**Background**

Biochemistry laboratories run colour-change assays in 96-well microplates. They need a bench absorbance reader that measures each well's optical density at the wavelength the assay calls for, and keeps the plate warm and mixed between readings. It is a mid-priced product: cost matters, but repeatable readings sell it. A small maker of optical instruments will build 1,500 a year. It can pay for five injection moulds at most, and aligns optics by hand with ordinary tools.

**Goals**

- Measure at any wavelength from 340 to 750 nm, set in 1 nm steps, with a bandwidth of 6 nm or less.
- Read all 96 wells at one wavelength within 30 s, in ordinary room light.
- Hold the plate at 37 °C in a room of 15 to 30 °C, and shake it.
- Work from its own keys and display, or from a computer.
- Let the user lower the plate level into place and lift it straight out, clear of the case.

**Constraints**

- Plates to ANSI/SLAS: 127.76 x 85.48 x 14.35 mm, wells 9 mm apart, 84 g when full.
- Bench space 650 x 450 x 250 mm, open for loading but without cables. Mass 13 kg or less.
- Mains 100-240 V, 50/60 Hz, through an IEC C14 inlet; 200 W or less. Safety to IEC 61010-1.
- A 25-pin D-sub printer port and an 8-pin mini-DIN serial port. Any plug may be pushed or pulled with 50 N.
- When open, the plate's support takes a hand's press of 20 N at its end. No powered motion presses a finger with more than 50 N.
- A spilt plate, 30 ml, must not reach optics or mains parts. Outer surfaces are wiped with 70% ethanol.
- Duty: 30 plates a day for five years.

# The design

## What the brief fixes in numbers

Thirty seconds for 96 wells is 0.31 s a well, moves included. Twelve columns at 9 mm need 99 mm of indexing. Five years of 250 days at 30 plates is 37,500 loadings. The hard load is a hand on the open drawer; the hard alignment is a narrow beam through every well.

## Choices that set the layout

| Question | Taken | Set aside | Why it loses |
|---|---|---|---|
| Wavelength | Grating monochromator | One filter per wavelength | 340 to 750 nm in 1 nm steps is 411 filters |
| Reaching the wells | Eight fibres; the plate moves one way | One beam; the plate moves both ways | 63 mm of cross travel makes the 388 mm case 451 mm deep, and there are 96 plate moves instead of 12 |
| Loading | Drawer over a shelf | Lid above the plate | The plate must still travel 99 mm under the lenses, so a lid adds an opening and saves no drive |
| Optical base | 6.35 mm aluminium deck | The moulded floor | From 20 to 45 °C, the 106 mm from slit to mirror wall grows 0.19 mm in PC-ABS and 0.06 mm in aluminium; the slit is 0.7 mm wide |
| Drawer guides | Bronze bushes, 12 mm outside | Ball bushings, 15 mm outside | They leave 0.5 mm of wall in a 16 mm carrier |

The chamber lies in front, the optics behind it, and supply and main board at the rear right. The drawer runs out over a low shelf. Its nose then reaches 572 mm, inside the case's own 573 mm.

## Picking one wavelength

A xenon flash lamp is imaged by a lens of 16 mm focal length through an order-sorting filter onto the entrance slit. The wheel has seven filters and one blind place for dark readings. A concave mirror of 100 mm focal length serves the light on its way to the grating and back, with slit and exit 20 mm either side of its axis.

With 1,500 lines a mm (667 nm spacing) and a half-angle of 11.3°, wavelength = 2 x 667 x cos 11.3° x sin(angle). So 340 nm falls at 15.1° and 750 nm at 35.0°. The grating sits directly on a 0.9° stepper's shaft; with a driver of 256 microsteps, one microstep is 0.08 nm. The slit passes at most 667 x 0.7 / 100 = 4.7 nm.

## Sharing the flash among eight wells

A fibre bundle forms the exit slit and leads to the distributor. There a cube sends a tenth of the light to a reference photodiode, which cancels flash-to-flash variation. A rotor with two mirrors folds the rest into one of eight fibres on a 15 mm radius. Silica strands of 0.2 mm need bends of 24 mm or more; the channel fibres bend at 25 mm and the common bundle at 38 mm.

Over the plate, eight 6 mm lenses put a spot about 1.5 mm wide into each well. Under it, drum lenses gather the light onto eight photodiodes. The upper lens bar is a bridge standing on the deck, so the hood comes off without moving it, once the fibres are drawn out.

## A drawer that passes between two rows of lenses

From the deck up: lower lenses 20.5 mm, carrier underside 22, plate top 42.35, doorway lintel 47, upper lens bar 48. A badly seated plate meets the lintel before the lens bar.

The carrier runs on two 8 mm rods, with two bushes on one and one on the other. The second rod's seats float 0.5 mm either way, so spacing errors can't bind it. A toothed belt gives 286 mm of travel. The last column is read 2.2 mm before the inner stop.

- **Hand on the nose.** 20 N acts 173 mm beyond the front bushes, and the rear bush is 64 mm behind them: 20 x 173 / 64 = 54 N on one rod. That bends the rod to about 61 MPa. The nose sinks about 1.5 mm; the shelf is 6 mm below.
- **Finger in the way.** At full torque the motor pulls 0.36 Nm / 6.37 mm = 57 N, over the limit, so its driver is set lower. I estimate 24 N.
- **Shaking.** Quick reversals of the drawer mix the wells. A sprung pusher holds the plate in one corner with 2.7 N; its 1.9 N along the travel holds 84 g up to 23 m/s².

The nose pushes the door open; two torsion springs shut it. Near the end of travel the doorway draws the pusher back, so the plate drops in freely.

## Warm, wet air next to optics

A blower drives air over a 100 W self-limiting heater in a duct under the deck, then through two pierced boxes onto the plate's underside. Spills drain through the deck into the duct, where the heater stands on a 5 mm island with the blower hung beneath it, and out through the floor. Four slots in the deck part the chamber from the optics. Foam on the hood keeps heat in and light out.

## Pieces at 1,500 a year

Four moulds go where shape earns them. Most of the rest is cut from plate, sheet or film.

| Pieces | Material | Process | What it asks of the shape |
|---|---|---|---|
| Upper and lower shell | PC-ABS V0 | Injection moulding | 3.5 mm walls, draft, one slide for the ports |
| Duct; air boxes | PBT-GF30 V0; PC V0 | Injection moulding | 2 mm walls, 3° draft |
| Deck, hood, keypad and port plates, monochromator cover, belt bracket, exhaust shield | Aluminium 5052-H32 | Laser; some bent | One inside radius, 1.6 mm |
| Rear panel | Galvanised steel DX51D | Laser, one bend, powder coat | Bare earth point |
| Carrier, plate pusher, walls, door, lens bars, optical mounts, belt clamp | Aluminium 6061-T6 | Milling | Round inside corners |
| Overlay | PET | Hot embossing, routing | Low keys, 3 mm webs |
| Display window | PC | Routing | Flat |
| Jacket | Foam | Die cutting | Flat pieces |
| Slit; springs | Stainless 301 | Laser; coiling | Seats that locate them |
| Boards | FR4 | Etched and placed | Room round screws |

Bought: lamp, lenses, mirrors, grating, filters, fibres, steppers, rods, bushes, belt, fans, heater, display, 24 V supply, sockets, and the mains inlet with switch and fuses.

## Building on the deck, then closing the case

1. Fit feet and port plate to the lower shell.
2. Fit motors, duct, air boxes, lower lens bar and belt to the deck; then rods, carrier, doorway, door, lens bridge and hood.
3. Add monochromator, filter wheel, lamp, distributor and fibres; then supply, main board and rear panel.
4. Lower the deck into the shell. Its M4 screws pass 5.5 mm holes: over 482 mm and 25 °C, plastic and aluminium differ by about 0.6 mm.
5. With the case still open, tilt the mirror with its two screws, and shift the distributor until the channels read alike.
6. Fit keypad and display to the upper shell, close it with seven screws from below, and calibrate.

## Check against the brief

| Target | Verdict |
|---|---|
| 340-750 nm, 1 nm steps | Met by geometry: 15.1° to 35.0°, 0.08 nm a microstep; accuracy to be tested |
| Bandwidth 6 nm | 4.7 nm from the slit; the off-axis mirror's blur to be tested |
| 30 s a plate; room light | To be tested |
| 37 °C; shaking | To be tested |
| Keys and display, or computer | Provided for: 15 keys, 2 x 40 display, 25-pin printer port and 8-pin serial port; their working to be tested |
| Plate clear of the case | Met: 4.4 mm |
| SLAS plate | Met: nest 128.4 x 86.2 mm, largest plate 128.26 x 85.98 mm |
| 650 x 450 x 250 mm | Met: 573 x 388 x 213 mm, drawer out |
| 13 kg | Met: 11.2 kg |
| 100-240 V, 200 W | Voltage met: supply takes 90-264 V. Running, about 140 W; the heater's cold surge is to be measured, and limited if it takes the total past 200 W |
| IEC 61010-1 | To be tested |
| 50 N on plugs | Port plate's screws hold: 10 MPa even if one M3 takes it all, against 310 MPa proof stress for class 4.8; the plastic wall and the inlet's snaps to be tested |
| 20 N on the drawer | Met: 61 MPa in the rod, where even annealed 420 steel yields at 345 MPa; 12.5 MPa in the carrier at its finger notches, against 276 MPa |
| 50 N on a finger | Estimated 24 N; to be tested |
| Spill | Not met: liquid can get past the deck's slots and onto the drum lenses; to be tested once both ways are shut |
| Ethanol | To be tested |
| 37,500 loadings | To be tested: about 21 km on the bushes, plus shaking |
| Five moulds | Met: four |
| Hand alignment | Hex keys do it; whether the distributor's 0.2 mm of play each way covers the parts' errors is to be worked out |
| Cost | Not costed |

Weak spots still open:

- The channel fibres have less than 1 mm in hand on bend radius: in a 1.2 mm bundle bent at 25 mm, the innermost strands bend at about 24.4 mm. Nothing in the model holds that bend yet; it needs a guide.
- The film stiffens the keys to an estimated 5.6 N, against 1.3 N for the bare switch. A thinner film must be tried.
- The mains switch is for daily use; for service, the cord must be unplugged. A label by the inlet has to say so, and isn't drawn.

Spills bar release: liquid can cross the 14 mm bridges between the deck's slots, and behind them stand the optics and the mains supply. Before release, the deck must get a lip behind the slots, from edge to edge, to hold it back. The model still lacks this lip. It also leaves the drum lenses bare to drips from the plate: they need a clear, sealed cover, within the 1.5 mm under the carrier.

design.py (build123d, millimetres) builds the pieces and their assembly, and ends with product, the parts list, where each made piece names the folder of its shop programs. Its other words: bodies: what moves as one, the first standing still; joins: how the copies of a body hold; joints: a tree, each at 0 in the pose drawn; after: joints that move first; holds_by: the pair that keeps a setting, or hand, or load; loose: taken away before the rest moves; stops: copies that meet at the end of a range; couples: gears, screws, belts and cables; followers: pushed along until they touch; springs: their two ends; cables: drawn only; order: each copy with the way it comes from, and how far; show: about six seconds of the product at work; comes_out: pulls right out; in_place: wound, tied or threaded where it sits; yearly: how many are made in a year; spec: the ratings, loads, sizes and flows of such a product. Part 1 of 3:

FILE: design.py
"""Tunable absorbance reader for 96-well microplates."""
from functools import cache
from math import copysign, cos, radians, sin, sqrt, tan

from build123d import *


# Case: (left, right, front, rear, level of the top or bottom), at the seam
SEAM, REVEAL, DRAFT, DOOR_LEAN, EDGE_R, TOP_R = 68, 0.5, 2, 3, 4, 8
BODY = (0, 424, 0, 329, 180)
BLOCK = (21, 552, 206, 378, 170)
SHELF = (108, 573, -10, 335, 82)
PLINTH = (25, 551, 20, 371, 8)
RIM_Z, RIM_R, BUMPER_R = 54, 6, 11
BROW_Z, SLOPE, PEAK_Y, VALLEY_Y = 170, 20.5, 125, 131  # the console
LANE, DOOR_W, WINDOW_Z = 115, 148, 132  # the drawer's middle, its door, the top of the opening
RECESS_END, RECESS_SLOPE = 549, 5
GROOVE_PITCH, TOP_GROOVES, TOP_GROOVE_AT, PLINTH_GROOVES = 11.2, 46, (286.5, 351), 46
FAN_AT, FAN, FAN_PITCH, FAN_WINDOW = (348, 113), 92, 82.5, (97, 88.5, 152.5)  # window: foot, head, level
INLET_AT, INLET_BODY, INLET_WINDOW = (492, 88.5), (52, 37), (58, 55, 109.5)
REAR_WINDOWS = [(FAN_AT[0], FAN_WINDOW), (INLET_AT[0], INLET_WINDOW)]
PORT_AT, DIN_X, PORT_SCREWS, JACK_PITCH = (350.5, 26), 67.5, (-41, 42, 84), 47.04
FLUTE_X = 288
PORT_EARTH, D_SHELL = -52, (41.3, 10.7)  # the rear shell of a D-sub of size B, IEC 60807
FEET = [(x, y) for x in (53, 522) for y in (50, 340)]
WALL, TONGUE, ROOT_R = 3.5, 2.5, 1.75  # the lower shell's inside corners are rounded with half the wall
TOWER_Z, TOWER_CAP, TOWER_DRAFT = 122, 4, 0.75  # hollow towers for the case screws
TOWERS = [(16, 14), (402, 14), (51, 362), (270, 362), (535, 362)]
SHELF_SCREWS = [(561, 10), (561, 320)]
DECK_POSTS = [(90, 42), (385, 42), (50, 250), (240, 338), (532, 214), (532, 318)]
VENTS = [(258, LANE), (470, LANE)]  # in the floor; the duct drains through them

# Keypad, about its middle: keys as (x, y, width, height); the tall ones rock up and down
KEYPAD, KEYPAD_X, KEYPAD_UP, LCD_AT, LCD_VIEW = (291, 107), 256.5, 60, (-28.5, 19), (154, 18)
KEYS = [*[(x, -5.5, 13, 23) for x in (-102.5, -65.5, -49, -28.5, -12, 8, 28)],
        (-86, 1, 13, 10), (-86, -12, 13, 10), (-49, -27, 13, 12), (8, -27, 13, 12),
        (60, -12, 13, 13), (81.5, -12, 24, 13), (109, -12, 24, 13), (109, -34, 24, 13)]
SWITCHES = [(x, y + dy) for x, y, w, h in KEYS for dy in ((6, -6) if h > 20 else (0,))]
LAMPS = [(67, 13.5 + 3.2 * i) for i in range(4)]
FILM = 0.254
EMBOSS, LEDGE, KEY_DROP, SWITCH_H, WINDOW_T = 0.5, 8, 4, 4.3, 2
LCD_POST, WASHER, LCD_BEZEL = 10, 0.5, 8.5  # the window rests on the bezel
LCD_DROP = LCD_POST + WASHER
KEY_POSTS = [(-100, -30), (-69, -27), (-20, -27), (42, -22), (85, -30), (120, 2)]
LCD_POSTS = [(LCD_AT[0] + x, LCD_AT[1] + y) for x in (-87.5, 87.5) for y in (-13.25, 13.25)]

# Stock and holes
SHEET, BEND_R, PORT_T, THICK_SHEET, DECK_T, PCB, PLATE_T, MOULDED = 1.52, 1.6, 4.76, 3.04, 6.35, 1.6, 8, 2
PITCH = {2: 0.4, 2.5: 0.45, 3: 0.5, 4: 0.7}
M3_CLEAR, M4_CLEAR, FAN_CLEAR, CLINCH_HOLE, SHAFT_BORE, FERRULE_BORE, LENS_SEAT = 3.4, 4.5, 5.2, 4.2, 5.02, 3.1, 6.1
M4_COARSE = 4.8  # ISO 273 coarse, for the case screws: the two shells shrink differently
NEMA17, NEMA11, PILOT, SUNK, PIVOT_BORE = 31, 23, 22, 2.7, 4.02

# Chamber: x as the case, y from the lane, z from the deck's top
DECK, CHAMBER_Y, CHAMBER_H, END_X, DOORWAY_X = 66, (-85, 108), 64, 35, 405
WALL_SCREWS, JACKET_T, LINTEL_Z = (-73, 97), 5, 47  # the lintel stops a badly seated plate before the lenses do
ROD_D, ROD_Y, ROD_Z, ROD_SEAT, ROD_PLAY, BUSH, BUSH_PRESS = 8, 63, 30, 5, 0.5, (12, 12), 0.04
PULLEY_X, IDLER_X, BELT_Y, BELT_Z, PULLEY_D, BELT_T, BELT_W = 64, 394, 88, 13, 12.2, 1.4, 6
AIR_BOX_X, AIR_BOX, AIR_BOX_SCREWS = (178, 338), (110, 70, 17), (-40, 40)
DUCT, DUCT_AT, DUCT_SCREWS = (260, 96, 29), (240, 12), [(x, y) for x in (-115, 0, 115) for y in (-54, 54)]
HEATER_X, HEATER_T, HEATER_LEADS, BLOWER, BLOWER_PITCH, ISLAND, DUCT_DRAIN = -82, 15, (-45, 0), 60, 50, (76, 66, 5), (58, 0)  # about the duct
THROTTLE_AT, DRAINS, PROBES = (218, 0), [(230, 52), (286, 52)], [(332, 0), (383, 0)]  # probes: over the plate, and in the air that heats it
EXHAUST_X, SHIELD_X, SHIELD_SCREWS, GUTTER_AT = 72, 105, (-35, 35), (245, 120)
SENSOR_SCREWS, SENSOR_POST, SLEEVE_D = (-9.5, 9.5), 14, 5.5

# Read head, about the read line on the deck. Each fibre is imaged into its well, 1.5 wide; the lower lens gathers all that any meniscus spreads
READ_X, BAR_W, LEG_W, BOSS_L, BOSS_Z, BAR_SCREWS = 258, 14, 10, 78, 80, (-60, 60)
BAR_Z, LENS_SUNK, STOP_D, TIP_Z, TIP_L, FERRULE_SEAT = 48, 3, 2.4, 70, 4, 5.2
BAR_FEET, CLAMP_Z = (CHAMBER_Y[0] + LEG_W / 2, CHAMBER_Y[1] - LEG_W / 2), BOSS_Z - 3.5
DETECTOR_W, DETECTOR_H, DETECTOR_Y, DETECTOR_FEET, DETECTOR_SUNK = 38, 20, (-74, 53.5), (-69.5, 49), 5.5
DRUM_R, DRUM_D, DRUM_Z, DRUM_STOP = 4, 7.4, 16.5, 6.8
BOARD_Z, DETECTOR_SCREWS, DETECTOR_PLUG, LEAD_HOLE = 6, (-59.5, 39), (0, -45), (READ_X, -54)

# Door, about its hinge
DOOR_T, HINGE_Z, DOOR_SKIRT, NOTCH_Y, NOTCH_H, LUG_Y, PIN_L = 6, 9, 4.5, 54, 5.5, (65.5, 73.5), 26
HINGE_X = DOORWAY_X + PLATE_T + DOOR_T / 2
COIL_R, WIRE, COILS, COIL_PITCH, LEG_ANGLE, LEGS = 2.65, 0.7, 8, 0.8, 20, (7, 8.5)
COIL_L, PRELOAD = (COILS + LEG_ANGLE / 360) * COIL_PITCH, 35  # degrees
SPRING_Y = [y - COIL_L / 2 for y in (-61, 61)]

# Carrier, about the middle of its nest, z from its underside
SBS, NEST, WELL_PITCH = (127.76, 85.48, 14.35), (128.4, 86.2), 9  # ANSI/SLAS 1, 2 and 4
PARK_X, CARRIER_H, FRAME_H, NEST_Z, FRAME_W = 332, 16, 13, 6, 106
NOSE, NECK, SHOULDER, TAIL, ARM = 80, -69, -87, -113, -163
PLATE_R, LEAD_IN, LEAD_ANGLE, NEST_AT = 3.18, 3, 30, (0, (SBS[1] - NEST[1]) / 2)
CLAMP_X, CLAMP_W, CLAMP_SCREWS, BRACKET_SCREWS = -119, 20, (-6.5, 6.5), (-5, 5)
CLAMP_T, BELT_PITCH, GROOVES, TOOTH_W, TOOTH_H = 3, 2, 9, 1.191, 0.65  # GT2
PIVOT_AT, PUSHER_T, PUSHER_OPEN, FINGER_X, FINGER_Y, FINGER_H = (-86, 0), 3.9, -7.7, (17, 25.5), (-48, -39), 9.5  # the finger: about the pivot
SPRING_D, SPRING_WIRE, SPRING_L, SPRING_FREE, SPRING_SUNK = 6, 0.5, 16, 24, 4
SPRING_AT = (FINGER_X[0] + SPRING_SUNK - SPRING_L, sum(FINGER_Y) / 2, -5)
BELT_BACK = BELT_Y - PULLEY_D / 2 - BELT_T
ARM_Y = BELT_BACK - THICK_SHEET
PLATE_X = (NEST[0] - SBS[0]) / 2  # the pusher holds the plate in the nest's far corner
OUT, IN = DOORWAY_X - PARK_X - SHOULDER, END_X + PLATE_T - PARK_X - ARM
HOME = (PARK_X + CLAMP_X + IN, ARM_Y + THICK_SHEET / 2)
ROWS = [(i - 3.5) * WELL_PITCH for i in range(8)]

# Optics: about the plane of the slits and the mirror's axis, z from the deck's top
OPTICS_AT, BEAM_Z, SLIT_Y, FOCAL, GRATING_X = (178, 287), 28, 20, 100, 20
MONO_W, MONO_H, MONO_SCREWS, MIRROR, GRATING = 76, 50, (-26, 26), (8, 60, 25), (6, 25, 20)
LENS_X, LAMP_X, LAMP_SCREWS, LAMP_FOOT, SOURCE_SCREWS = -32, -113, [(0, -25), (0, 25)], 3, (-14, 14)
SLIT_T, SLIT_PLATE, TILT_SCREWS, MAGNET, HALL = 0.38, 14, (-9, 9), (6, 3), (5, 20)
SOURCE_X, MIRROR_X = LENS_X - 6, FOCAL + MIRROR[0] - 2
WHEEL_R, WHEEL_D, WHEEL_T, WHEEL_HUB, FILTER = 25, 66, 5, 9, (10, 3)
HUB_Z, GRUB_Z = 4, 11  # on the upright motors' shafts
ROTOR_AT, ROTOR_R, PRISM, PRISM_Z, SPLITTER = (343, 272), 15, 7, 25, 6
HOUSING, HOUSING_H, ROOM, ROOM_H, SPLITTER_Z, FERRULE_SUNK = 58, 48, 46, 33.5, 34, 6
HOUSING_SCREWS, HOUSING_FOOT = [(-24.5, -24.5), (24.5, 24.5)], 24
FIBRE_R, FIBRE_SKEW, BUNDLE_R = 25, 30, 38  # bends of the channel fibres and the common bundle: silica fibres of 0.2 need 24 or more

# Electrics
PANEL_X, PANEL_Y, PANEL_T, PANEL_SCREWS, EARTH_AT = (296, 524), 367, 1.9, [(x, 343) for x in (310, 410, 510)], (430, 90)
SUPPLY_AT, SUPPLY_SIZE, DECK_EARTH, GROMMET_AT, GROMMET_D = (466, 276), (103, 62, 40), (440, 325), (380, 318), 24
SUPPLY_SCREWS = [(x * 95.25 / 2, y * 44.45 / 2) for x in (-1, 1) for y in (-1, 1)]  # the 4 x 2 inch pattern
BOARD_AT, BOARD, BOARD_POST = (470, 290), (150, 100), 50  # over the supply, in reach once the cover is off
BOARD_SCREWS = [(x, y) for x in (-70, 70) for y in (-45, 45)]
PLUGS = {"drawer": (-54, 43), "grating": (-32, 43), "rotor": (-10, 43), "wheel": (12, 43), "supply": (56, 43), "heater": (68, 19),
         "blower": (68, 4), "fan": (68, -7), "lamp": (68, -22), "detector": (-69, -4), "reference": (-69, -23),
         "home": (28, -8), "grating home": (40, -8), "wheel home": (52, -8), "chamber": (26, 2), "air": (36, 2),
         "keys": (-44, -43), "display": (-14, -43), "printer": (14, -43), "serial": (40, -43)}  # on the main board
PLUG_PITCH = {"supply": 3.96, "heater": 5.5, "home": 2, "chamber": 2, "air": 2, "reference": 2, "serial": 2}  # the others 2.5
KEY_PLUG = (100, 17)
C14, ROCKER, DIN_EARS, JACKS = (-10, -10.5), (-9.5, 11), (-10.5, 10.5), (-JACK_PITCH / 2, JACK_PITCH / 2)

# Mains switch, about its rocker's pivot, z into the case. In each pole a sprung plunger snaps over the crest of a blade, and bridges it to a fixed contact
ROCKER_Z, ROCKER_ON, ROCKER_W, ROCKER_POCKET = 2, -13.5, 11.94, (29, 12)
TRUNNION, SWITCH_PLAY, POLES = (2.5, 14.6), 0.1, (-3.2, 3.2)
STEM_T, STEM_L, STEM_LEAN, STEM_WELL = 5, 13, -ROCKER_ON / 2, (10, 22)
PLUNGER_D, PLUNGER_REACH, PLUNGER_TRAVEL = 3, 15, 1  # reach: from the pivot to the centre of its round tip
CLICK_D, CLICK_WIRE, CLICK_RATE, CLICK_L, CLICK_FREE, CLICK_SEAT = 2.8, 0.35, 0.9, 9, 12, -2  # its spring, of 10 active coils
BLADE_T, BLADE_W, BLADE_X, BLADE_SLOPE, BLADE_R, BLADE_ROOT = 0.8, 3, (-1.5, 3), 25, 1.5, 27
CREST_Z = (PLUNGER_REACH * cos(radians(BLADE_SLOPE + STEM_LEAN)) + PLUNGER_D / 2) / cos(radians(BLADE_SLOPE))
CONTACT_X = -PLUNGER_REACH * sin(radians(STEM_LEAN)) - (PLUNGER_D + BLADE_T) / 2

# Frames that the pieces are placed in
LEAN = tan(radians(DRAFT))
BROW_Y = (BROW_Z - SEAM) * LEAN
FLOOR_Z, DECK_UNDER = PLINTH[4] + WALL, DECK - DECK_T
KEY_FACE = Pos(KEYPAD_X, BROW_Y, BROW_Z) * Rot(SLOPE, 0, 0) * Pos(0, KEYPAD_UP, -FILM)  # top of the keypad plate
PORTS = Pos(PORT_AT[0], PLINTH[3] - (SEAM - PORT_AT[1]) * LEAN - WALL / cos(radians(DRAFT)), PORT_AT[1]) * Rot(-90 - DRAFT, 0, 0)
PANEL = Pos(0, PANEL_Y, 0) * Rot(90, 0, 0)  # z points into the case
CHAMBER = Pos(0, LANE, DECK)
CARRIER = CHAMBER * Pos(PARK_X, 0, ROD_Z - CARRIER_H / 2)
HINGE = CHAMBER * Pos(HINGE_X, 0, HINGE_Z)
PUSHER = CARRIER * Pos(*PIVOT_AT, CARRIER_H + 0.05)
READ = CHAMBER * Pos(READ_X, 0)
UNDER = CHAMBER * Pos(*DUCT_AT, -DECK_T) * Rot(180, 0, 0)  # under the deck, z down
OPTICS = Pos(*OPTICS_AT, DECK)
WHEEL = OPTICS * Pos(SOURCE_X, SLIT_Y, BEAM_Z + WHEEL_R) * Rot(0, 90, 0)  # the wheel motor's face
DISTRIBUTOR = Pos(*ROTOR_AT, DECK)
DRIVE, HOLDER, ROTOR = CHAMBER * Pos(PULLEY_X, BELT_Y), OPTICS * Pos(GRATING_X, 0), DISTRIBUTOR * Rot(0, 0, 22.5)
MAIN_BOARD = Pos(*BOARD_AT, DECK + BOARD_POST)
FLIP, TO_X = Rot(180, 0, 0), Rot(0, 90, 0)
SUB, FROM_BASE = Mode.SUBTRACT, (Align.CENTER, Align.CENTER, Align.MIN)


def square(pitch):
    return [(x, y) for x in (-pitch / 2, pitch / 2) for y in (-pitch / 2, pitch / 2)]


def ring(r, count, first=0):
    return [(r * cos(radians(first + 45 * i)), r * sin(radians(first + 45 * i))) for i in range(count)]


def spot(frame, x=0, y=0, z=0):
    return tuple((frame * Pos(x, y, z)).position)


CHANNELS, (*FILTERS, BLIND) = ring(ROTOR_R, 8, 22.5), ring(WHEEL_R, 8)  # the wheel's blind place is for dark readings, and holds its magnet
# Screws that come up through the deck
FOOT_SCREWS = [*[spot(CHAMBER, x + PLATE_T / 2, y)[:2] for x in (END_X, DOORWAY_X) for y in WALL_SCREWS],
               *[spot(OPTICS, x + PLATE_T / 2, y)[:2] for x in (-PLATE_T, MIRROR_X) for y in MONO_SCREWS],
               *[spot(OPTICS, SOURCE_X + PLATE_T / 2, SLIT_Y + y)[:2] for y in SOURCE_SCREWS],
               *[spot(READ, 0, y)[:2] for y in BAR_FEET]]
MOTOR_SCREWS = [spot(Pos(m.position), *p)[:2] for m in (DRIVE, HOLDER, ROTOR) for p in square(NEMA17)]


def span(x0, x1, y0, y1, r=0, mode=Mode.ADD):
    """A rectangle between its sides, in the sketch at hand."""
    with Locations(((x0 + x1) / 2, (y0 + y1) / 2)):
        RectangleRounded(x1 - x0, y1 - y0, r, mode=mode) if r else Rectangle(x1 - x0, y1 - y0, mode=mode)


def rounds(places, d, mode=SUB):
    with Locations(*places):
        Circle(d / 2, mode=mode)


def seat(length, width, r):
    """A pocket for a square-cornered piece, with a relief for the cutter at each corner."""
    Rectangle(length, width)
    with GridLocations(length - 1.3 * r, width - 1.3 * r, 2, 2):
        Circle(r)


def bores(plane, places, d, depth):
    """Flat-bottomed holes into the face that looks along the plane's z."""
    with Locations(plane), Locations(*places):
        Cylinder(d / 2, depth, align=(Align.CENTER, Align.CENTER, Align.MAX), mode=SUB)


def drilled(plane, places, d, depth):
    """Blind holes that end in the drill's point."""
    bores(plane, places, d, depth)
    with Locations(plane.offset(-depth)), Locations(*places):
        Cone(0, d / 2, 0.3 * d, align=(Align.CENTER, Align.CENTER, Align.MAX), mode=SUB)


def tapped(plane, places, d, depth):
    """Blind threads, with the core hole under them."""
    bores(plane, places, d, depth)
    drilled(plane, places, d - PITCH[d], depth + 3 * PITCH[d])


def below(z=0):
    """The plane of a face that looks down; its x and y are those of the piece, swapped."""
    return Plane.YX.offset(-z)


def bent(inside, t=SHEET, r=BEND_R, side=Side.LEFT):
    """The section of a bent sheet, from the corners of one of its faces."""
    with BuildSketch() as section:
        with BuildLine():
            FilletPolyline(*inside, radius=r)
            offset(amount=t, side=side)
        make_face()
    return section.sketch


# ---- Case

def arch(y0, y1, z, r0, r1):
    """A side view with drafted front and rear: (y, z, corner radius)."""
    rise, root = abs(z - SEAM) * LEAN, SEAM - copysign(10, z - SEAM)
    return [(y0 - 10 * LEAN, root, 0), (y0 + rise, z, r0), (y1 - rise, z, r1), (y1 + 10 * LEAN, root, 0)]


def mass(x0, x1, outline, inset, lean=DRAFT):
    """One block of the case: its side view between two drafted ends, with rounded edges."""
    way = 1 if outline[1][1] > SEAM else -1
    with BuildPart() as block:
        with BuildSketch(Plane.YZ.offset(x0 - 5)) as view:
            Polygon(*[c[:2] for c in outline[::-way]], align=None)
            for y, z, r in outline[1:-1]:
                fillet(view.vertices().sort_by_distance((y, z, 0))[0], r)
            if inset:
                offset(amount=-inset)
        extrude(amount=x1 - x0 + 10)
        for x, side, a in ((x0 + inset, -1, radians(DRAFT)), (x1 - inset, 1, radians(lean))):
            split(bisect_by=Plane((x, 0, SEAM), z_dir=(side * cos(a), 0, way * sin(a))), keep=Keep.BOTTOM)
        ends = block.faces().sort_by(Axis.X)
        fillet([e for f in (ends[0], ends[-1]) for e in f.edges().sort_by(Axis.Z, reverse=way < 0)[1:]], EDGE_R - inset)
    return block.part


@cache
def console(inset=0):
    front, _, *rear = arch(*BODY[2:], TOP_R, TOP_R)
    peak = BROW_Z + (PEAK_Y - BROW_Y) * tan(radians(SLOPE))
    return mass(*BODY[:2], [front, (BROW_Y, BROW_Z, TOP_R), (PEAK_Y, peak, TOP_R), (VALLEY_Y, BODY[4], 1), *rear], inset, DOOR_LEAN)


def seam_outline(inset):
    with BuildSketch() as plan:
        for x0, x1, y0, y1, _ in (BODY, BLOCK, SHELF):
            span(x0 + inset, x1 - inset, y0 + inset, y1 - inset, EDGE_R - inset)
    return plan.sketch


@cache
def upper_skin(inset=0):
    """The upper shell as a solid; with an inset, the room inside it."""
    half = DOOR_W / 2 + 1 + inset
    with BuildPart() as recess:
        with BuildSketch(Plane.XY.offset(SHELF[4] + 1)):
            span(BODY[1] - 15, RECESS_END + inset, LANE - half, LANE + half, 3 + inset)
        extrude(amount=-22, taper=DRAFT)
        split(bisect_by=Plane(Pos(BODY[1], 0, SEAM + 0.2 - inset) * Rot(0, -RECESS_SLOPE, 0)))
    with BuildPart() as skin:
        add(mass(*SHELF[:2], arch(*SHELF[2:], BUMPER_R, 5), inset))
        add(recess.part, mode=SUB)
        add(console(inset))
        add(mass(*BLOCK[:2], arch(*BLOCK[2:], TOP_R, TOP_R), inset))
        if not inset:
            with BuildSketch(Plane.XY.offset(BLOCK[4])), Locations(TOP_GROOVE_AT), GridLocations(GROOVE_PITCH, 0, TOP_GROOVES, 1):
                Rectangle(2.2, 33)
            extrude(amount=-1.2, mode=SUB)
            with BuildSketch(Plane(KEY_FACE).offset(-SHEET)), Locations((0, -0.3)):
                RectangleRounded(KEYPAD[0] + 0.6, KEYPAD[1] + 1.2, 2.3)
            extrude(amount=4, dir=(0, 0, 1), mode=SUB)
    return skin.part


def rear_windows():
    """The openings for fan and inlet, which run down to the seam."""
    with BuildPart() as windows:
        with BuildSketch(Plane.XZ.offset(-BLOCK[3] - 10)) as rear:
            for x, (foot, head, top) in REAR_WINDOWS:
                Polygon((x - foot / 2, SEAM - 1), (x + foot / 2, SEAM - 1), (x + head / 2, top), (x - head / 2, top), align=None)
            fillet(rear.vertices().filter_by(lambda v: v.Y > SEAM), 2)
        extrude(amount=19)
    return windows.part


@cache
def make_upper_shell():
    with BuildPart() as window:
        with BuildSketch(Plane.YZ.offset(DOORWAY_X)) as opening, Locations((LANE, WINDOW_Z)):
            Trapezoid(DOOR_W + 4, 75, 89, align=(Align.CENTER, Align.MAX))
            fillet(opening.vertices().group_by(Axis.Y)[-1], 2)
        extrude(amount=30)
        add(console(), mode=Mode.INTERSECT)
    with BuildPart() as bosses:  # for M4 inserts
        for places, z in ((TOWERS, TOWER_Z), (SHELF_SCREWS, RIM_Z + WALL)):
            with Locations(*[(*p, z) for p in places]):
                Cone(5, 5.6, 60, align=FROM_BASE)
                Cylinder(2.5, 9, align=FROM_BASE, mode=SUB)
                Cone(2.5, 1.95, 60, align=FROM_BASE, mode=SUB)
        add(upper_skin(WALL).fuse(Solid.make_box(600, 400, 15, Plane((0, 0, RIM_Z)))), mode=Mode.INTERSECT)
    with BuildPart() as shell:
        add(upper_skin())
        add(upper_skin(WALL), mode=SUB)
        with BuildSketch(Plane.XY.offset(SEAM)):  # cut off at the seam, but for the floor of the recess
            span(-10, SHELF[1] + 10, -20, BLOCK[3] + 10)
            span(DOORWAY_X, RECESS_END, LANE - DOOR_W / 2 - 10, LANE + DOOR_W / 2 + 10, mode=SUB)
        extrude(amount=-15, mode=SUB)
        split(bisect_by=Plane.XY.offset(SEAM - 5))
        with BuildSketch(Plane.XY.offset(SEAM)):  # rebate for the tongue
            add(seam_outline(1.7))
            add(seam_outline(WALL + 0.3), mode=SUB)
        extrude(amount=TONGUE, mode=SUB)
        add(bosses.part)
        add(window.part, mode=SUB)
        add(rear_windows(), mode=SUB)
        with BuildSketch(Plane(KEY_FACE).offset(-SHEET)):  # opening under the keypad
            RectangleRounded(KEYPAD[0] - 2 * LEDGE, KEYPAD[1] - 2 * LEDGE, 3)
        extrude(amount=4, dir=(0, 0, -1), mode=SUB)
    return shell.part


def towers(grow=0):
    """The screw towers' hollows, open below; grown, their outsides. The rear ones run out as channels in the plinth."""
    slope = tan(radians(TOWER_DRAFT))
    with BuildPart() as part:
        for places, top, r in ((TOWERS, TOWER_Z, 4.3 + grow), (DECK_POSTS, DECK_UNDER, 5.3 + grow)):
            for x, y in places:
                foot = (RIM_Z if y < PLINTH[2] else PLINTH[4]) - 1
                head = top - (0 if grow else TOWER_CAP)
                with Locations((x, y, foot)):
                    Cone(r + (top - foot) * slope, r + (top - head) * slope, head - foot, align=FROM_BASE)
                if y > PLINTH[3] - 15:
                    roof, wide = (RIM_Z + WALL, r) if grow else (RIM_Z, r - 0.3)
                    with BuildSketch(Plane.XZ.offset(-y)), Locations((x, foot)):
                        Trapezoid(2 * (wide + (top - foot) * slope), roof - foot, 90 - TOWER_DRAFT, align=(Align.CENTER, Align.MIN))
                    extrude(amount=y - PLINTH[3] - 2)
    return part.part


def tower_walls():
    """The towers' outsides, rounded into the floor and into the plinth's rear wall"""
    x0, x1, y0, y1, z = PLINTH
    floor, rear = Plane.XY.offset(FLOOR_Z), Plane(PORTS * FLIP * Pos(-PORT_AT[0], -PORT_AT[1]))
    with BuildPart() as part:
        for face, low, high in ((floor, y0, y1 - WALL), (rear, z + 1, RIM_Z - 2)):
            with BuildPart() as rooted:
                with BuildSketch(face):
                    span(x0 + 4.5, x1 - 4.5, low, high)
                extrude(amount=-1)
                add(towers(3))
                fillet([e for e in rooted.edges(Select.NEW) if abs(face.to_local_coords(e.center()).Z) < 0.01], ROOT_R)
        add(lower_skin().fuse(Solid.make_box(600, 400, 60, Plane((0, 0, SEAM)))), mode=Mode.INTERSECT)
    return part.part


def plinth(inset):
    """The plinth, with a cove wherever the rim stands out far enough for one"""
    x0, x1, y0, y1, _ = PLINTH
    block = mass(x0, x1, arch(*PLINTH[2:], 4.5, 4.5), inset)
    with BuildPart() as part:
        add(block)
        with Locations((x0 - 20, y0 - 20, RIM_Z + inset)):
            Box(x1 - x0 + 40, y1 - y0 + 40, 2, align=Align.MIN)
        fillet(part.edges(Select.NEW).group_by(Axis.Z)[0], ROOT_R + inset)
        with BuildSketch(Plane.XY.offset(SEAM)):
            span(x0 - 5, x1 + 5, y0 - 5, BODY[3] - RIM_R - 1)
            span(x0 + 5, x1 - 5, y0, y1 + 2)
        extrude(amount=-20, taper=DRAFT, mode=Mode.INTERSECT)
        add(block)
    return part.part


@cache
def lower_skin(inset=0):
    """The lower shell as a solid; with an inset, the room inside it."""
    with BuildPart() as skin:
        add(mass(*BODY[:2], arch(*BODY[2:4], RIM_Z, RIM_R, RIM_R), inset))
        add(mass(*BLOCK[:2], arch(*BLOCK[2:4], RIM_Z, RIM_R, 5), inset))
        add(mass(*SHELF[:2], arch(*SHELF[2:4], RIM_Z, BUMPER_R, 5), inset))
        add(plinth(inset))
        if not inset:
            top = RIM_Z - ROOT_R
            with BuildSketch(Plane.XY.offset(top)):  # grooves in the plinth's front, and the flute in its rear
                with Locations(((PLINTH[0] + PLINTH[1]) / 2, PLINTH[2] + (SEAM - top) * LEAN)), GridLocations(GROOVE_PITCH, 0, PLINTH_GROOVES, 1):
                    Trapezoid(4, 2, 55)
            extrude(amount=50, dir=(0, LEAN, -1), mode=SUB)
            with BuildSketch(Plane.XY.offset(top)), Locations((FLUTE_X, PLINTH[3] - (SEAM - top) * LEAN)):
                Trapezoid(10, 4, 55, rotation=180)
            extrude(amount=50, dir=(0, -LEAN, -1), mode=SUB)
    return skin.part


def port_openings():
    with BuildPart() as part:
        with BuildSketch(Plane.XZ.offset(-PLINTH[3])), Locations(PORT_AT):
            RectangleRounded(57, 15, 1.5)
            rounds([(DIN_X, 0)], 13.5, Mode.ADD)
            rounds([(x, 0) for x in PORT_SCREWS], 3.6, Mode.ADD)
        extrude(amount=7, taper=0.75)
    return part.part


@cache
def make_lower_shell():
    with BuildPart() as shell:
        add(lower_skin())
        add(lower_skin(WALL), mode=SUB)
        split(bisect_by=Plane.XY.offset(SEAM - REVEAL), keep=Keep.BOTTOM)
        with BuildSketch(Plane.XY.offset(SEAM - REVEAL)):  # tongue
            add(seam_outline(1.9))
            add(seam_outline(WALL - 0.05), mode=SUB)
            for x, window in REAR_WINDOWS:
                span(x - window[0] / 2, x + window[0] / 2, PANEL_Y, BLOCK[3], mode=SUB)
        extrude(amount=TONGUE + REVEAL)
        add(tower_walls())
        add(towers(), mode=SUB)
        for places, z in ((TOWERS, TOWER_Z), (SHELF_SCREWS, RIM_Z + WALL)):
            bores(Plane.XY.offset(z), places, M4_COARSE, TOWER_CAP)
        bores(Plane.XY.offset(DECK_UNDER), DECK_POSTS, 5.5, TOWER_CAP)  # oversize, for shrinkage and heat
        with BuildSketch(Plane.XY.offset(FLOOR_Z)), Locations(*VENTS), GridLocations(10, 0, 9, 1):
            SlotOverall(70, 4, rotation=90)
        extrude(amount=-WALL, taper=DRAFT, mode=SUB)
        add(port_openings(), mode=SUB)
    return shell.part


# ---- Keypad

def key_pads():
    """The insides of the embossed keys."""
    with BuildPart() as pads:
        with BuildSketch():
            for x, y, w, h in KEYS:
                with Locations((x, y)):
                    RectangleRounded(w, h, 1.5)
        extrude(amount=EMBOSS, taper=45)
    return pads.part


def make_overlay():
    with BuildPart() as overlay:
        with BuildSketch():
            RectangleRounded(*KEYPAD, 2)
            with Locations(LCD_AT):
                RectangleRounded(*LCD_VIEW, 1.6, mode=SUB)
        extrude(amount=FILM)
        add(Pos(0, 0, FILM) * key_pads())
        add(key_pads(), mode=SUB)
    return overlay.part


def make_keypad_plate():
    with BuildPart() as plate:
        with BuildSketch():
            RectangleRounded(*KEYPAD, 2)
            with Locations(LCD_AT):
                RectangleRounded(LCD_VIEW[0] + 4.4, LCD_VIEW[1] + 4.4, 1.2, mode=SUB)
            with Locations(*SWITCHES):
                RectangleRounded(8, 8, 1, mode=SUB)
            with Locations((LAMPS[0][0], (LAMPS[0][1] + LAMPS[-1][1]) / 2)):
                RectangleRounded(5, 13, 1, mode=SUB)
            rounds(KEY_POSTS + LCD_POSTS, CLINCH_HOLE)
        extrude(amount=-SHEET)
    return plate.part


def make_window():
    with BuildPart() as window:
        with BuildSketch():
            RectangleRounded(LCD_VIEW[0] + 4, LCD_VIEW[1] + 4, 1)
        extrude(amount=-WINDOW_T)
    return window.part


KEY_BOARD = [(-112, -42), (126, -42), (126, 28), (63, 28), (63, 2), (55, 2), (55, 4.8), (-112, 4.8)]
DETECTOR_BOARD = [(-15, -63.5), (15, -63.5), (15, 43), (-15, 43)]
MAIN_OUTLINE = [(x * BOARD[0] / 2, y * BOARD[1] / 2) for x, y in ((-1, -1), (1, -1), (1, 1), (-1, 1))]


def board(outline, screws):
    with BuildPart() as part:
        with BuildSketch() as plan:
            Polygon(*outline, align=None)
            fillet(plan.vertices(), 1)
            rounds(screws, 3.2)
        extrude(amount=PCB)
    return part.part


def make_key_board():
    return board(KEY_BOARD, KEY_POSTS)


def make_detector_board():
    return board(DETECTOR_BOARD, [(0, y) for y in DETECTOR_SCREWS])


def make_main_board():
    return board(MAIN_OUTLINE, BOARD_SCREWS)


# ---- Chassis

def make_deck():
    right, rear = DOORWAY_X + PLATE_T, 350
    sill = [(x, LANE + side * (DOOR_W / 2 + 1)) for x, side in ((right, -1), (BODY[1] - 0.6, -1), (BODY[1] - 0.6, 1), (right, 1))]
    with BuildPart() as deck:
        with BuildSketch() as plan:
            Polygon((28, 24), (right, 24), *sill, (right, 204), (544, 204), (544, rear), (28, rear), align=None)
            fillet(plan.vertices(), 3)
            rounds([tuple(m.position)[:2] for m in (DRIVE, HOLDER, ROTOR)], PILOT + 0.5)
            rounds([GROMMET_AT], GROMMET_D)
            rounds(FOOT_SCREWS + MOTOR_SCREWS, M3_CLEAR)
            with Locations(SUPPLY_AT):
                rounds(SUPPLY_SCREWS, M3_CLEAR)
            rounds([*DECK_POSTS, *PANEL_SCREWS, DECK_EARTH], 4)  # tapped
            for frame, places in ((MAIN_BOARD, BOARD_SCREWS), (DISTRIBUTOR, HOUSING_SCREWS), (OPTICS * Pos(LAMP_X, SLIT_Y), LAMP_SCREWS), (UNDER, DUCT_SCREWS)):
                rounds([spot(frame, *p)[:2] for p in places], 3)  # tapped
            with Locations((0, LANE)):
                rounds([LEAD_HOLE, PROBES[1]], SLEEVE_D)
                rounds(DRAINS, 7)  # into the duct, which is dark
                rounds([THROTTLE_AT], 14)  # the air box over the blower gets a third of the air
                with Locations((AIR_BOX_X[1], 0)):
                    RectangleRounded(60, 50, 6, mode=SUB)
                with Locations((IDLER_X, BELT_Y)):  # the idler slides to tension the belt
                    SlotOverall(9.5, 5.5, mode=SUB)
                with Locations((EXHAUST_X, 0)):
                    RectangleRounded(16, 80, 4, mode=SUB)
                with Locations(GUTTER_AT), GridLocations(104, 0, 4, 1):  # keeps the chamber's heat and spills from the optics and the supply
                    SlotOverall(90, 6.5, mode=SUB)
                rounds([*[(x, y) for x in AIR_BOX_X for y in AIR_BOX_SCREWS], *[(READ_X, y) for y in DETECTOR_FEET],
                        *[(SHIELD_X, y) for y in SHIELD_SCREWS]], 3)  # tapped
        extrude(amount=-DECK_T)
    return deck.part


def grille():
    """Slots over the fan's blades: four columns, short of the hub and of the screws."""
    with BuildSketch() as slots:
        for row in range(7):
            for x0, x1 in [(12.5 if row < 2 else 1.5, 21.5), (24.5, 44.5 if row < 5 else 34)][:1 if row == 6 else 2]:
                with GridLocations(x0 + x1, 12.8 * (row + 0.5), 2, 2):
                    SlotOverall(x1 - x0, 4)
    return slots.sketch


def make_rear_panel():
    (x0, x1), top, step = PANEL_X, FAN_AT[1] + FAN / 2 + 2, FAN_AT[0] + FAN / 2 + 6
    with BuildPart() as panel:
        with BuildSketch(Plane.YZ.offset(x0)):  # its foot lies under the deck
            add(bent([(PANEL_Y - 31, DECK_UNDER), (PANEL_Y - PANEL_T, DECK_UNDER), (PANEL_Y - PANEL_T, top)], PANEL_T, PANEL_T, Side.RIGHT))
        extrude(amount=x1 - x0)
        with BuildSketch(Plane(PANEL)):
            with Locations(FAN_AT):
                add(grille())
                rounds(square(FAN_PITCH), FAN_CLEAR, Mode.ADD)
            with Locations(INLET_AT):
                RectangleRounded(INLET_BODY[0] + 0.3, INLET_BODY[1] + 0.3, 1)
            rounds([EARTH_AT], 4, Mode.ADD)
            span(step, x1 + 10, 118, top + 10, 5)
        extrude(amount=PANEL_T, mode=SUB)
        bores(Plane.XY.offset(DECK_UNDER), PANEL_SCREWS, M4_CLEAR, PANEL_T)
    return panel.part


def make_port_plate():
    with BuildPart() as plate:
        with BuildSketch():
            span(PORT_EARTH - 7, PORT_SCREWS[-1] + 7, -12, 12, 2)
            RectangleRounded(D_SHELL[0] + 0.7, D_SHELL[1] + 0.7, 1, mode=SUB)
            rounds([(PORT_EARTH, 0)], 4)  # tapped
            rounds([(DIN_X, 0)], 12.4)  # mini-DIN
            rounds([(x, 0) for x in (*PORT_SCREWS, *JACKS, *[DIN_X + ear for ear in DIN_EARS])], 3)  # tapped
        extrude(amount=-PORT_T)
    return plate.part


# ---- Chamber and drawer

def wall(y0, y1, height, screws):
    """An upright plate along y, its thickness towards +x, tapped in its foot for the deck and in its top for a cover."""
    with BuildPart() as part:
        with BuildSketch(Plane.YZ) as view:
            span(y0, y1, 0, height)
            fillet(view.vertices().group_by(Axis.Y)[-1], 2)
        extrude(amount=PLATE_T)
        tapped(Plane.XY.offset(height), [(PLATE_T / 2, y) for y in screws], 3, 7)
        tapped(below(), [(y, PLATE_T / 2) for y in screws], 3, 7)
    return part.part


def rod_seats():
    """The rear rod guides; the front one floats sideways, so that the carrier can't bind. The walls are pushed up to the rods' ends and then screwed down."""
    with BuildSketch() as seats:
        rounds([(ROD_Y, ROD_Z)], ROD_D + 0.02, Mode.ADD)
        with Locations((-ROD_Y, ROD_Z)):
            SlotCenterToCenter(2 * ROD_PLAY, ROD_D + 0.02)
    return seats.sketch


def make_end_wall():
    with BuildPart() as part:
        add(wall(*CHAMBER_Y, CHAMBER_H, WALL_SCREWS))
        with BuildSketch(Plane.YZ.offset(PLATE_T)):
            add(rod_seats())
        extrude(amount=-ROD_SEAT, mode=SUB)
    return part.part


def make_doorway():
    face = Plane.YZ.offset(PLATE_T)
    with BuildPart() as part:
        add(wall(*CHAMBER_Y, CHAMBER_H, WALL_SCREWS))
        with BuildSketch(Plane.YZ):
            add(rod_seats())
        extrude(amount=ROD_SEAT, mode=SUB)
        with BuildSketch(face):
            span(-FRAME_W / 2 - 4, FRAME_W / 2 + 4, ROD_Z - 10, LINTEL_Z, 3.5)
        extrude(amount=-PLATE_T, mode=SUB)
        with BuildSketch(face):  # room for the door's skirt to swing
            span(-NOTCH_Y - 1, NOTCH_Y + 1, -5, HINGE_Z + 7.5, 3.5)
        extrude(amount=-2.8, mode=SUB)
        with BuildSketch(face), Locations((0, HINGE_Z)), GridLocations(sum(LUG_Y), 0, 2, 1):  # hinge lugs
            RectangleRounded(LUG_Y[1] - LUG_Y[0], 7, 1)
        extrude(amount=DOOR_T)
        for side in (-1, 1):  # the pins are pressed in
            bores(Plane((PLATE_T + DOOR_T / 2, side * LUG_Y[1], HINGE_Z), z_dir=(0, side, 0)), [(0, 0)], 2.98, LUG_Y[1] - LUG_Y[0])
    return part.part


def make_door():
    top = CHAMBER_H - HINGE_Z
    with BuildPart() as door:
        with BuildSketch(Plane.YZ) as view:
            span(-DOOR_W / 2, DOOR_W / 2, NOTCH_H, top)
            span(-NOTCH_Y, NOTCH_Y, -DOOR_SKIRT, NOTCH_H)
            fillet(view.vertices(), 2)
        extrude(amount=DOOR_T / 2, both=True)
        for side in (-1, 1):  # the pins' ends hold it sideways
            bores(Plane((0, side * NOTCH_Y, 0), z_dir=(0, side, 0)), [(0, 0)], 3.3, NOTCH_Y - LUG_Y[1] + PIN_L + 0.2)
        bores(below(NOTCH_H), [(y + COIL_L, 0) for y in SPRING_Y], 2.4, 5)  # for the springs' legs
    return door.part


def make_door_spring():
    """Wound along +y: one leg lies down the doorway, the other stands in the door."""
    with BuildPart() as spring:
        with BuildSketch(Plane.ZX.offset(-WIRE / 2)):
            Circle(COIL_R + WIRE / 2)
            Circle(COIL_R - WIRE / 2, mode=SUB)
        extrude(amount=COIL_L + WIRE)
        for y, turn, length in ((0, FLIP, LEGS[0]), (COIL_L, Rot(0, LEG_ANGLE, 0), LEGS[1])):
            with Locations(turn * Pos(-COIL_R, y)):
                Cylinder(WIRE / 2 - 0.01, length, align=FROM_BASE)
    return spring.part


def cover(y0, y1, height, length, screws):
    """A U of sheet over two walls."""
    with BuildPart() as part:
        with BuildSketch(Plane.YZ):
            add(bent([(y0 - 0.2, 0.2), (y0 - 0.2, height), (y1 + 0.2, height), (y1 + 0.2, 0.2)]))
        extrude(amount=length)
        bores(Plane.XY.offset(height + SHEET), [(x, y) for x in (PLATE_T / 2, length - PLATE_T / 2) for y in screws], M3_CLEAR, SHEET)
    return part.part


def make_hood():  # lifts off over the upper lens bar's boss
    with BuildPart() as hood:
        add(cover(*CHAMBER_Y, CHAMBER_H, DOORWAY_X + PLATE_T - END_X, WALL_SCREWS))
        with BuildSketch(Plane.XY.offset(CHAMBER_H)), Locations((-END_X, 0)):
            with Locations((READ_X, 0)):
                RectangleRounded(BAR_W + 1, BOSS_L + 10, 1)
            rounds([(READ_X, y) for y in BAR_SCREWS], M3_CLEAR, Mode.ADD)
            rounds([(HOME[0], HOME[1] + y) for y in SENSOR_SCREWS], CLINCH_HOLE, Mode.ADD)
            rounds([HOME, PROBES[0]], SLEEVE_D, Mode.ADD)
        extrude(amount=SHEET, mode=SUB)
    return hood.part


HOOD_Y = (CHAMBER_Y[0] - 0.2 - SHEET, CHAMBER_Y[1] + 0.2 + SHEET)


def make_jacket_top():  # self-adhesive; hugs the boss, to keep light out
    with BuildPart() as jacket:
        with BuildSketch():
            span(END_X + PLATE_T, DOORWAY_X, HOOD_Y[0] - JACKET_T, HOOD_Y[1] + JACKET_T)
            with Locations((READ_X, 0)):
                RectangleRounded(BAR_W - 0.5, BOSS_L + 1, 0.5, mode=SUB)
            rounds([*[(READ_X, y) for y in BAR_SCREWS], HOME, PROBES[0]], 12)
        extrude(amount=JACKET_T)
    return jacket.part


def make_jacket_side():  # self-adhesive; pressed onto the deck, it shuts the gap under the hood
    with BuildPart() as jacket:
        with BuildSketch():
            span(END_X + PLATE_T, DOORWAY_X, -0.5, CHAMBER_H + SHEET)
        extrude(amount=JACKET_T)
    return jacket.part


def make_exhaust_shield():  # keeps light from the exhaust out of the chamber
    with BuildPart() as shield:
        with BuildSketch(Plane.XZ):
            add(bent([(6, 0), (-12, 0), (-12, 14), (EXHAUST_X - SHIELD_X - 20, 14)], r=(BEND_R + SHEET, BEND_R), side=Side.RIGHT))
        extrude(amount=48, both=True)
        bores(Plane.XY.offset(SHEET), [(0, y) for y in SHIELD_SCREWS], M3_CLEAR, SHEET)
    return shield.part


def tub(size, inset=0):
    """A drafted box that stands on z = 0; with an inset, the room inside it."""
    with BuildPart() as part:
        with BuildSketch():
            RectangleRounded(size[0] - 2 * inset, size[1] - 2 * inset, 8 - inset)
        extrude(amount=size[2] - inset, taper=3)
        fillet(part.edges().group_by(Axis.Z)[-1], 3 - inset)
    return part.part


def flanged_tub(size):
    with BuildPart() as part:
        with BuildSketch():
            RectangleRounded(size[0] + 10, size[1] + 22, 5)
        extrude(amount=MOULDED, taper=3)
        add(tub(size))
        fillet(part.faces().filter_by(Plane.XY).sort_by(Axis.Z)[1].inner_wires()[0].edges(), 1)
    return part.part


def make_air_box():  # blows warm air onto the plate's underside
    with BuildPart() as box:
        add(flanged_tub(AIR_BOX))
        add(tub(AIR_BOX, MOULDED), mode=SUB)
        with BuildSketch():
            with GridLocations(2 * WELL_PITCH, 2.5 * WELL_PITCH, 6, 3):
                Circle(2)
            rounds([(0, y) for y in AIR_BOX_SCREWS], M3_CLEAR, Mode.ADD)
        extrude(amount=AIR_BOX[2], mode=SUB)
    return box.part

def duct_skin(inset=0):
    """The duct as a solid; with an inset, the room inside it. Heater and blower sit on an island, above what drains through."""
    with BuildPart() as skin:
        add(tub(DUCT, inset) if inset else flanged_tub(DUCT))
        with BuildSketch(Plane.XY.offset(DUCT[2] - ISLAND[2] - inset)), Locations((HEATER_X + 5, 0)):
            RectangleRounded(ISLAND[0] + 2 * inset, ISLAND[1] + 2 * inset, 4 + inset)
        extrude(amount=2 * ISLAND[2], taper=-3, mode=SUB)
    return skin.part


def make_duct():
    with BuildPart() as duct:
        add(duct_skin())
        add(duct_skin(MOULDED), mode=SUB)
        with BuildSketch():
            with Locations((HEATER_X, 0)):
                Circle(BLOWER / 2 - 3)
                rounds(square(BLOWER_PITCH), FAN_CLEAR, Mode.ADD)
            rounds(DUCT_SCREWS, M3_CLEAR, Mode.ADD)
            rounds([HEATER_LEADS, DUCT_DRAIN], 6, Mode.ADD)
        extrude(amount=DUCT[2], mode=SUB)
    return duct.part


def make_carrier():
    half = FRAME_W / 2
    with BuildPart() as carrier:
        with BuildSketch() as plan:
            Polygon((NOSE, -half), (NOSE, half), (SHOULDER, half), (SHOULDER, ARM_Y), (ARM, ARM_Y), (ARM, ROD_Y - 9), (TAIL, ROD_Y - 9),
                    (TAIL, -ROD_Y - 9), (SHOULDER, -ROD_Y - 9), (SHOULDER, -half), align=None)
            corners = [(SHOULDER, half), (SHOULDER, -half), (TAIL, ROD_Y - 9), (NOSE, half), (NOSE, -half)]
            fillet([plan.vertices().sort_by_distance((*p, 0))[0] for p in corners], 3.3)
            RectangleRounded(120, 78, 4, mode=SUB)
            with Locations((READ_X - PARK_X, 0)):  # the air reading is taken through this
                SlotCenterToCenter(ROWS[-1] - ROWS[0], 7, rotation=90, mode=SUB)
        extrude(amount=CARRIER_H)
        with BuildSketch(Plane.XY.offset(FRAME_H)):
            span(NECK, NOSE, -half, half)
        extrude(amount=CARRIER_H, mode=SUB)
        with BuildSketch(Plane.XY.offset(NEST_Z)):
            with Locations(NEST_AT):  # SBS nest, with corner reliefs
                Rectangle(*NEST)
                with GridLocations(NEST[0] - 3, NEST[1] - 3, 2, 2):
                    Circle(3.5)
            Rectangle(50, FRAME_W)  # finger notches
            span(55, NOSE - 3, -12, 12, 3.3)  # a fingertip pulls a stuck drawer by the lip that this leaves
            with Locations(PIVOT_AT):  # for the pusher's finger and spring
                span(SPRING_AT[0], FINGER_X[1] + 1.5, FINGER_Y[0] - 3, FINGER_Y[1] + 1.5, 3.3)
        extrude(amount=FRAME_H, mode=SUB)
        with BuildSketch(Plane.XY.offset(FRAME_H)), Locations(NEST_AT):  # lead-in
            RectangleRounded(NEST[0] + 2 * LEAD_IN, NEST[1] + 2 * LEAD_IN, LEAD_IN + 0.5)
        extrude(amount=-(LEAD_IN + 0.2) / tan(radians(LEAD_ANGLE)), taper=LEAD_ANGLE, mode=SUB)
        drilled(Plane.XY.offset(FRAME_H), [(-5.5 * WELL_PITCH, half - 3.6)], 4.2, 0.5)  # marks well A1
        bores(Plane.YZ.offset(SHOULDER), [(y, CARRIER_H / 2) for y in (-ROD_Y, ROD_Y)], BUSH[0], SHOULDER - ARM)
        tapped(Plane.XY.offset(CARRIER_H), [PIVOT_AT], 3, 8)
        tapped(Plane.ZX.offset(ARM_Y), [(CARRIER_H / 2, CLAMP_X + x) for x in BRACKET_SCREWS], 3, 6)
    return carrier.part


def make_plate_pusher():
    """Its finger presses on the plate's corner. On the drawer's last 6 mm its tail meets the doorway, and the finger draws back 4."""
    (x0, x1), (y0, y1) = FINGER_X, FINGER_Y
    face = PLATE_X - (SBS[0] + SBS[1]) / 2 + PLATE_R * (2 - sqrt(2)) - sum(PIVOT_AT)  # x + y, all along the slanted face
    finger = [(x1, y0), (x1, face - x1), (face - y1, y1)]
    with BuildPart() as pusher:
        with BuildSketch() as plan:
            Polygon((-5, 6), (-5, -66), (6, -66), (1, y0), *finger, (5, y1), (5, 6), align=None)
            fillet(plan.vertices().filter_by(lambda v: v.X < x0), 3.3)
            Circle(PIVOT_BORE / 2, mode=SUB)
        extrude(amount=PUSHER_T)
        with BuildSketch():
            Polygon((x0, y0), *finger, (x0, y1), align=None)
        extrude(amount=-FINGER_H)
        drilled(Plane.ZY.offset(-x0), [(SPRING_AT[2], SPRING_AT[1])], SPRING_D + 0.2, SPRING_SUNK)
    return pusher.part


def make_plate_spring():  # 2.7 N on the plate
    return turned((SPRING_D, 0, SPRING_L), bore=SPRING_D - 2 * SPRING_WIRE)


def make_belt_bracket():  # about the belt's middle; its top is the home flag
    with BuildPart() as bracket:
        with BuildSketch() as view:
            Polygon((-CLAMP_W / 2, -10), (CLAMP_W / 2, -10), (CLAMP_W / 2, 23), (4, 26), (4, 33.5), (-4, 33.5), (-4, 26), (-CLAMP_W / 2, 23), align=None)
            fillet(view.vertices(), 1.6)
            rounds([(0, z) for z in CLAMP_SCREWS], 3)  # tapped
            rounds([(x, ROD_Z - BELT_Z) for x in BRACKET_SCREWS], M3_CLEAR)
        extrude(amount=THICK_SHEET)
    return bracket.part


def make_belt_clamp(grooves=True):  # its lands are screwed down on the bracket, and its grooves take the belt's teeth
    with BuildPart() as clamp:
        with BuildSketch():
            RectangleRounded(CLAMP_W, 22, 2)
            rounds([(0, z) for z in CLAMP_SCREWS], M3_CLEAR)
        extrude(amount=CLAMP_T)
        with BuildSketch():
            Rectangle(CLAMP_W, BELT_W + 1.5)
        extrude(amount=BELT_T - TOOTH_H, mode=SUB)
        if grooves:
            with BuildSketch(), GridLocations(BELT_PITCH, 0, GROOVES, 1):
                SlotCenterToCenter(BELT_W, TOOTH_W, rotation=90)
            extrude(amount=BELT_T, mode=SUB)
    return clamp.part


def make_upper_lens_bar():  # a bridge that stands on the deck; the fibres enter straight, without folding mirrors
    (y0, y1), boss, rows = CHAMBER_Y, BOSS_L / 2, [(0, y) for y in ROWS]
    with BuildPart() as bar:
        with BuildSketch(Plane.YZ) as view:
            span(y0, y1, 0, CHAMBER_H)
            span(y0 + LEG_W, y1 - LEG_W, -10, BAR_Z, 4.2, SUB)
            span(-boss, boss, CHAMBER_H, BOSS_Z)
            fillet(view.vertices().filter_by(lambda v: v.Y > BAR_Z), 4.2)
        extrude(amount=BAR_W / 2, both=True)
        drilled(below(BAR_Z), [(y, 0) for y in ROWS], LENS_SEAT, LENS_SUNK)
        bores(Plane.XY.offset(BOSS_Z), rows, STOP_D, BOSS_Z)
        drilled(Plane.XY.offset(BOSS_Z), rows, FERRULE_BORE, BOSS_Z - BAR_Z - 7)
        drilled(Plane.XY.offset(BOSS_Z), rows, FERRULE_SEAT, BOSS_Z - TIP_Z - TIP_L)
        bores(Plane.YZ.offset(BAR_W / 2), [(y, CLAMP_Z) for y in ROWS], 3, BAR_W / 2)  # set screws
        tapped(Plane.XY.offset(CHAMBER_H), [(0, y) for y in BAR_SCREWS], 3, 7)
        tapped(below(), [(y, 0) for y in BAR_FEET], 3, 7)
    return bar.part


def make_lower_lens_bar():  # shuts the detector board in against light and spills, and holds it off the floor
    half, top, rows = DETECTOR_W / 2, Plane.XY.offset(DETECTOR_H), [(0, y) for y in ROWS]
    with BuildPart() as bar:
        with BuildSketch():
            span(-half, half, *DETECTOR_Y, 2)
        extrude(amount=DETECTOR_H)
        for past, height in ((5.5, BOARD_Z + PCB), (-3.5, BOARD_Z + PCB + 3)):  # room for the board, and for its parts
            with BuildSketch():
                span(3 - half, half - 3, DETECTOR_SCREWS[0] - past, DETECTOR_SCREWS[1] + past, 4.2)
            extrude(amount=height, mode=SUB)
        bores(top, rows, DRUM_STOP, DETECTOR_H)
        bores(top, rows, DRUM_D + 0.1, DETECTOR_H - DRUM_Z + sqrt(DRUM_R**2 - DRUM_STOP**2 / 4))
        bores(top, [(0, y) for y in DETECTOR_FEET], M3_CLEAR, DETECTOR_H)
        bores(top, [(0, y) for y in DETECTOR_FEET], 6.5, DETECTOR_SUNK)
        tapped(below(BOARD_Z + PCB), [(y, 0) for y in DETECTOR_SCREWS], 3, 6)
    return bar.part


# ---- Optics

def make_source_bracket():  # carries the source lens and the wheel's motor
    axis = BEAM_Z + WHEEL_R
    with BuildPart() as bracket:
        with BuildSketch(Plane.YZ) as view:
            span(-24, 24, 0, axis + 17)
            fillet(view.vertices().group_by(Axis.Y)[-1], 3)
            rounds([(0, BEAM_Z)], 10.5)
            rounds([(-BLIND[1], axis - BLIND[0])], HALL[0] + 0.1)
            with Locations((0, axis)):
                Circle(PILOT / 2 + 0.1, mode=SUB)
                rounds(square(NEMA11), 2.9)
        extrude(amount=PLATE_T)
        bores(Plane.YZ.offset(PLATE_T), [(0, BEAM_Z)], 12.8, 4)
        bores(Plane.YZ.offset(PLATE_T), [(y, axis + z) for y, z in square(NEMA11)], 5, SUNK)
        tapped(below(), [(y, PLATE_T / 2) for y in SOURCE_SCREWS], 3, 7)
    return bracket.part


def make_filter_wheel():
    with BuildPart() as wheel:
        with BuildSketch():
            Circle(WHEEL_D / 2)
            rounds(FILTERS, FILTER[0] - 1.5)
        extrude(amount=WHEEL_T)
        with BuildSketch(Plane.XY.offset(WHEEL_T)):
            RectangleRounded(16, 16, 3)
        extrude(amount=WHEEL_HUB)
        bores(Plane.XY.offset(WHEEL_T), FILTERS, FILTER[0] + 0.1, FILTER[1])
        bores(Plane.XY.offset(WHEEL_T), [BLIND], MAGNET[0] + 0.1, MAGNET[1])
        Hole(SHAFT_BORE / 2)
        bores(Plane.ZY.offset(8), [(WHEEL_T + WHEEL_HUB / 2, 0)], 3, 8)  # set screw
    return wheel.part


def make_slit_wall():
    with BuildPart() as part:
        add(wall(-MONO_W / 2, MONO_W / 2, MONO_H, MONO_SCREWS))
        bores(Plane.YZ.offset(PLATE_T), [(SLIT_Y, BEAM_Z)], 6.5, PLATE_T)
        bores(Plane.YZ.offset(PLATE_T), [(-SLIT_Y, BEAM_Z)], FERRULE_BORE, PLATE_T)
        bores(Plane.YZ.offset(PLATE_T), [(0, GRUB_Z)], HALL[0] + 0.1, PLATE_T)
        with BuildSketch(Plane.YZ.offset(PLATE_T)), Locations((SLIT_Y, BEAM_Z)):  # sets the slit upright, level with the exit
            RectangleRounded(SLIT_PLATE + 0.1, SLIT_PLATE + 0.1, 4.2)
        extrude(amount=-SLIT_T, mode=SUB)
    return part.part


def make_mirror_wall():
    with BuildPart() as part:
        add(wall(-MONO_W / 2, MONO_W / 2, MONO_H, MONO_SCREWS))
        with BuildSketch(Plane.YZ), Locations((0, BEAM_Z)):
            seat(MIRROR[1] + 0.2, MIRROR[2] + 0.2, 4.2)
        extrude(amount=2, mode=SUB)
        bores(Plane.YZ.offset(PLATE_T), [(0, BEAM_Z + z) for z in TILT_SCREWS], 3, PLATE_T)  # to tilt the mirror on its silicone bond
    return part.part


def make_slit():  # passes 4.5 nm
    with BuildPart() as slit:
        with BuildSketch(Plane.YZ):
            RectangleRounded(SLIT_PLATE, SLIT_PLATE, 4.2)
            SlotOverall(1.3, 0.7, rotation=90, mode=SUB)
        extrude(amount=-SLIT_T)
    return slit.part


def make_monochromator_cover():
    return cover(-MONO_W / 2, MONO_W / 2, MONO_H, MIRROR_X + 2 * PLATE_T, MONO_SCREWS)
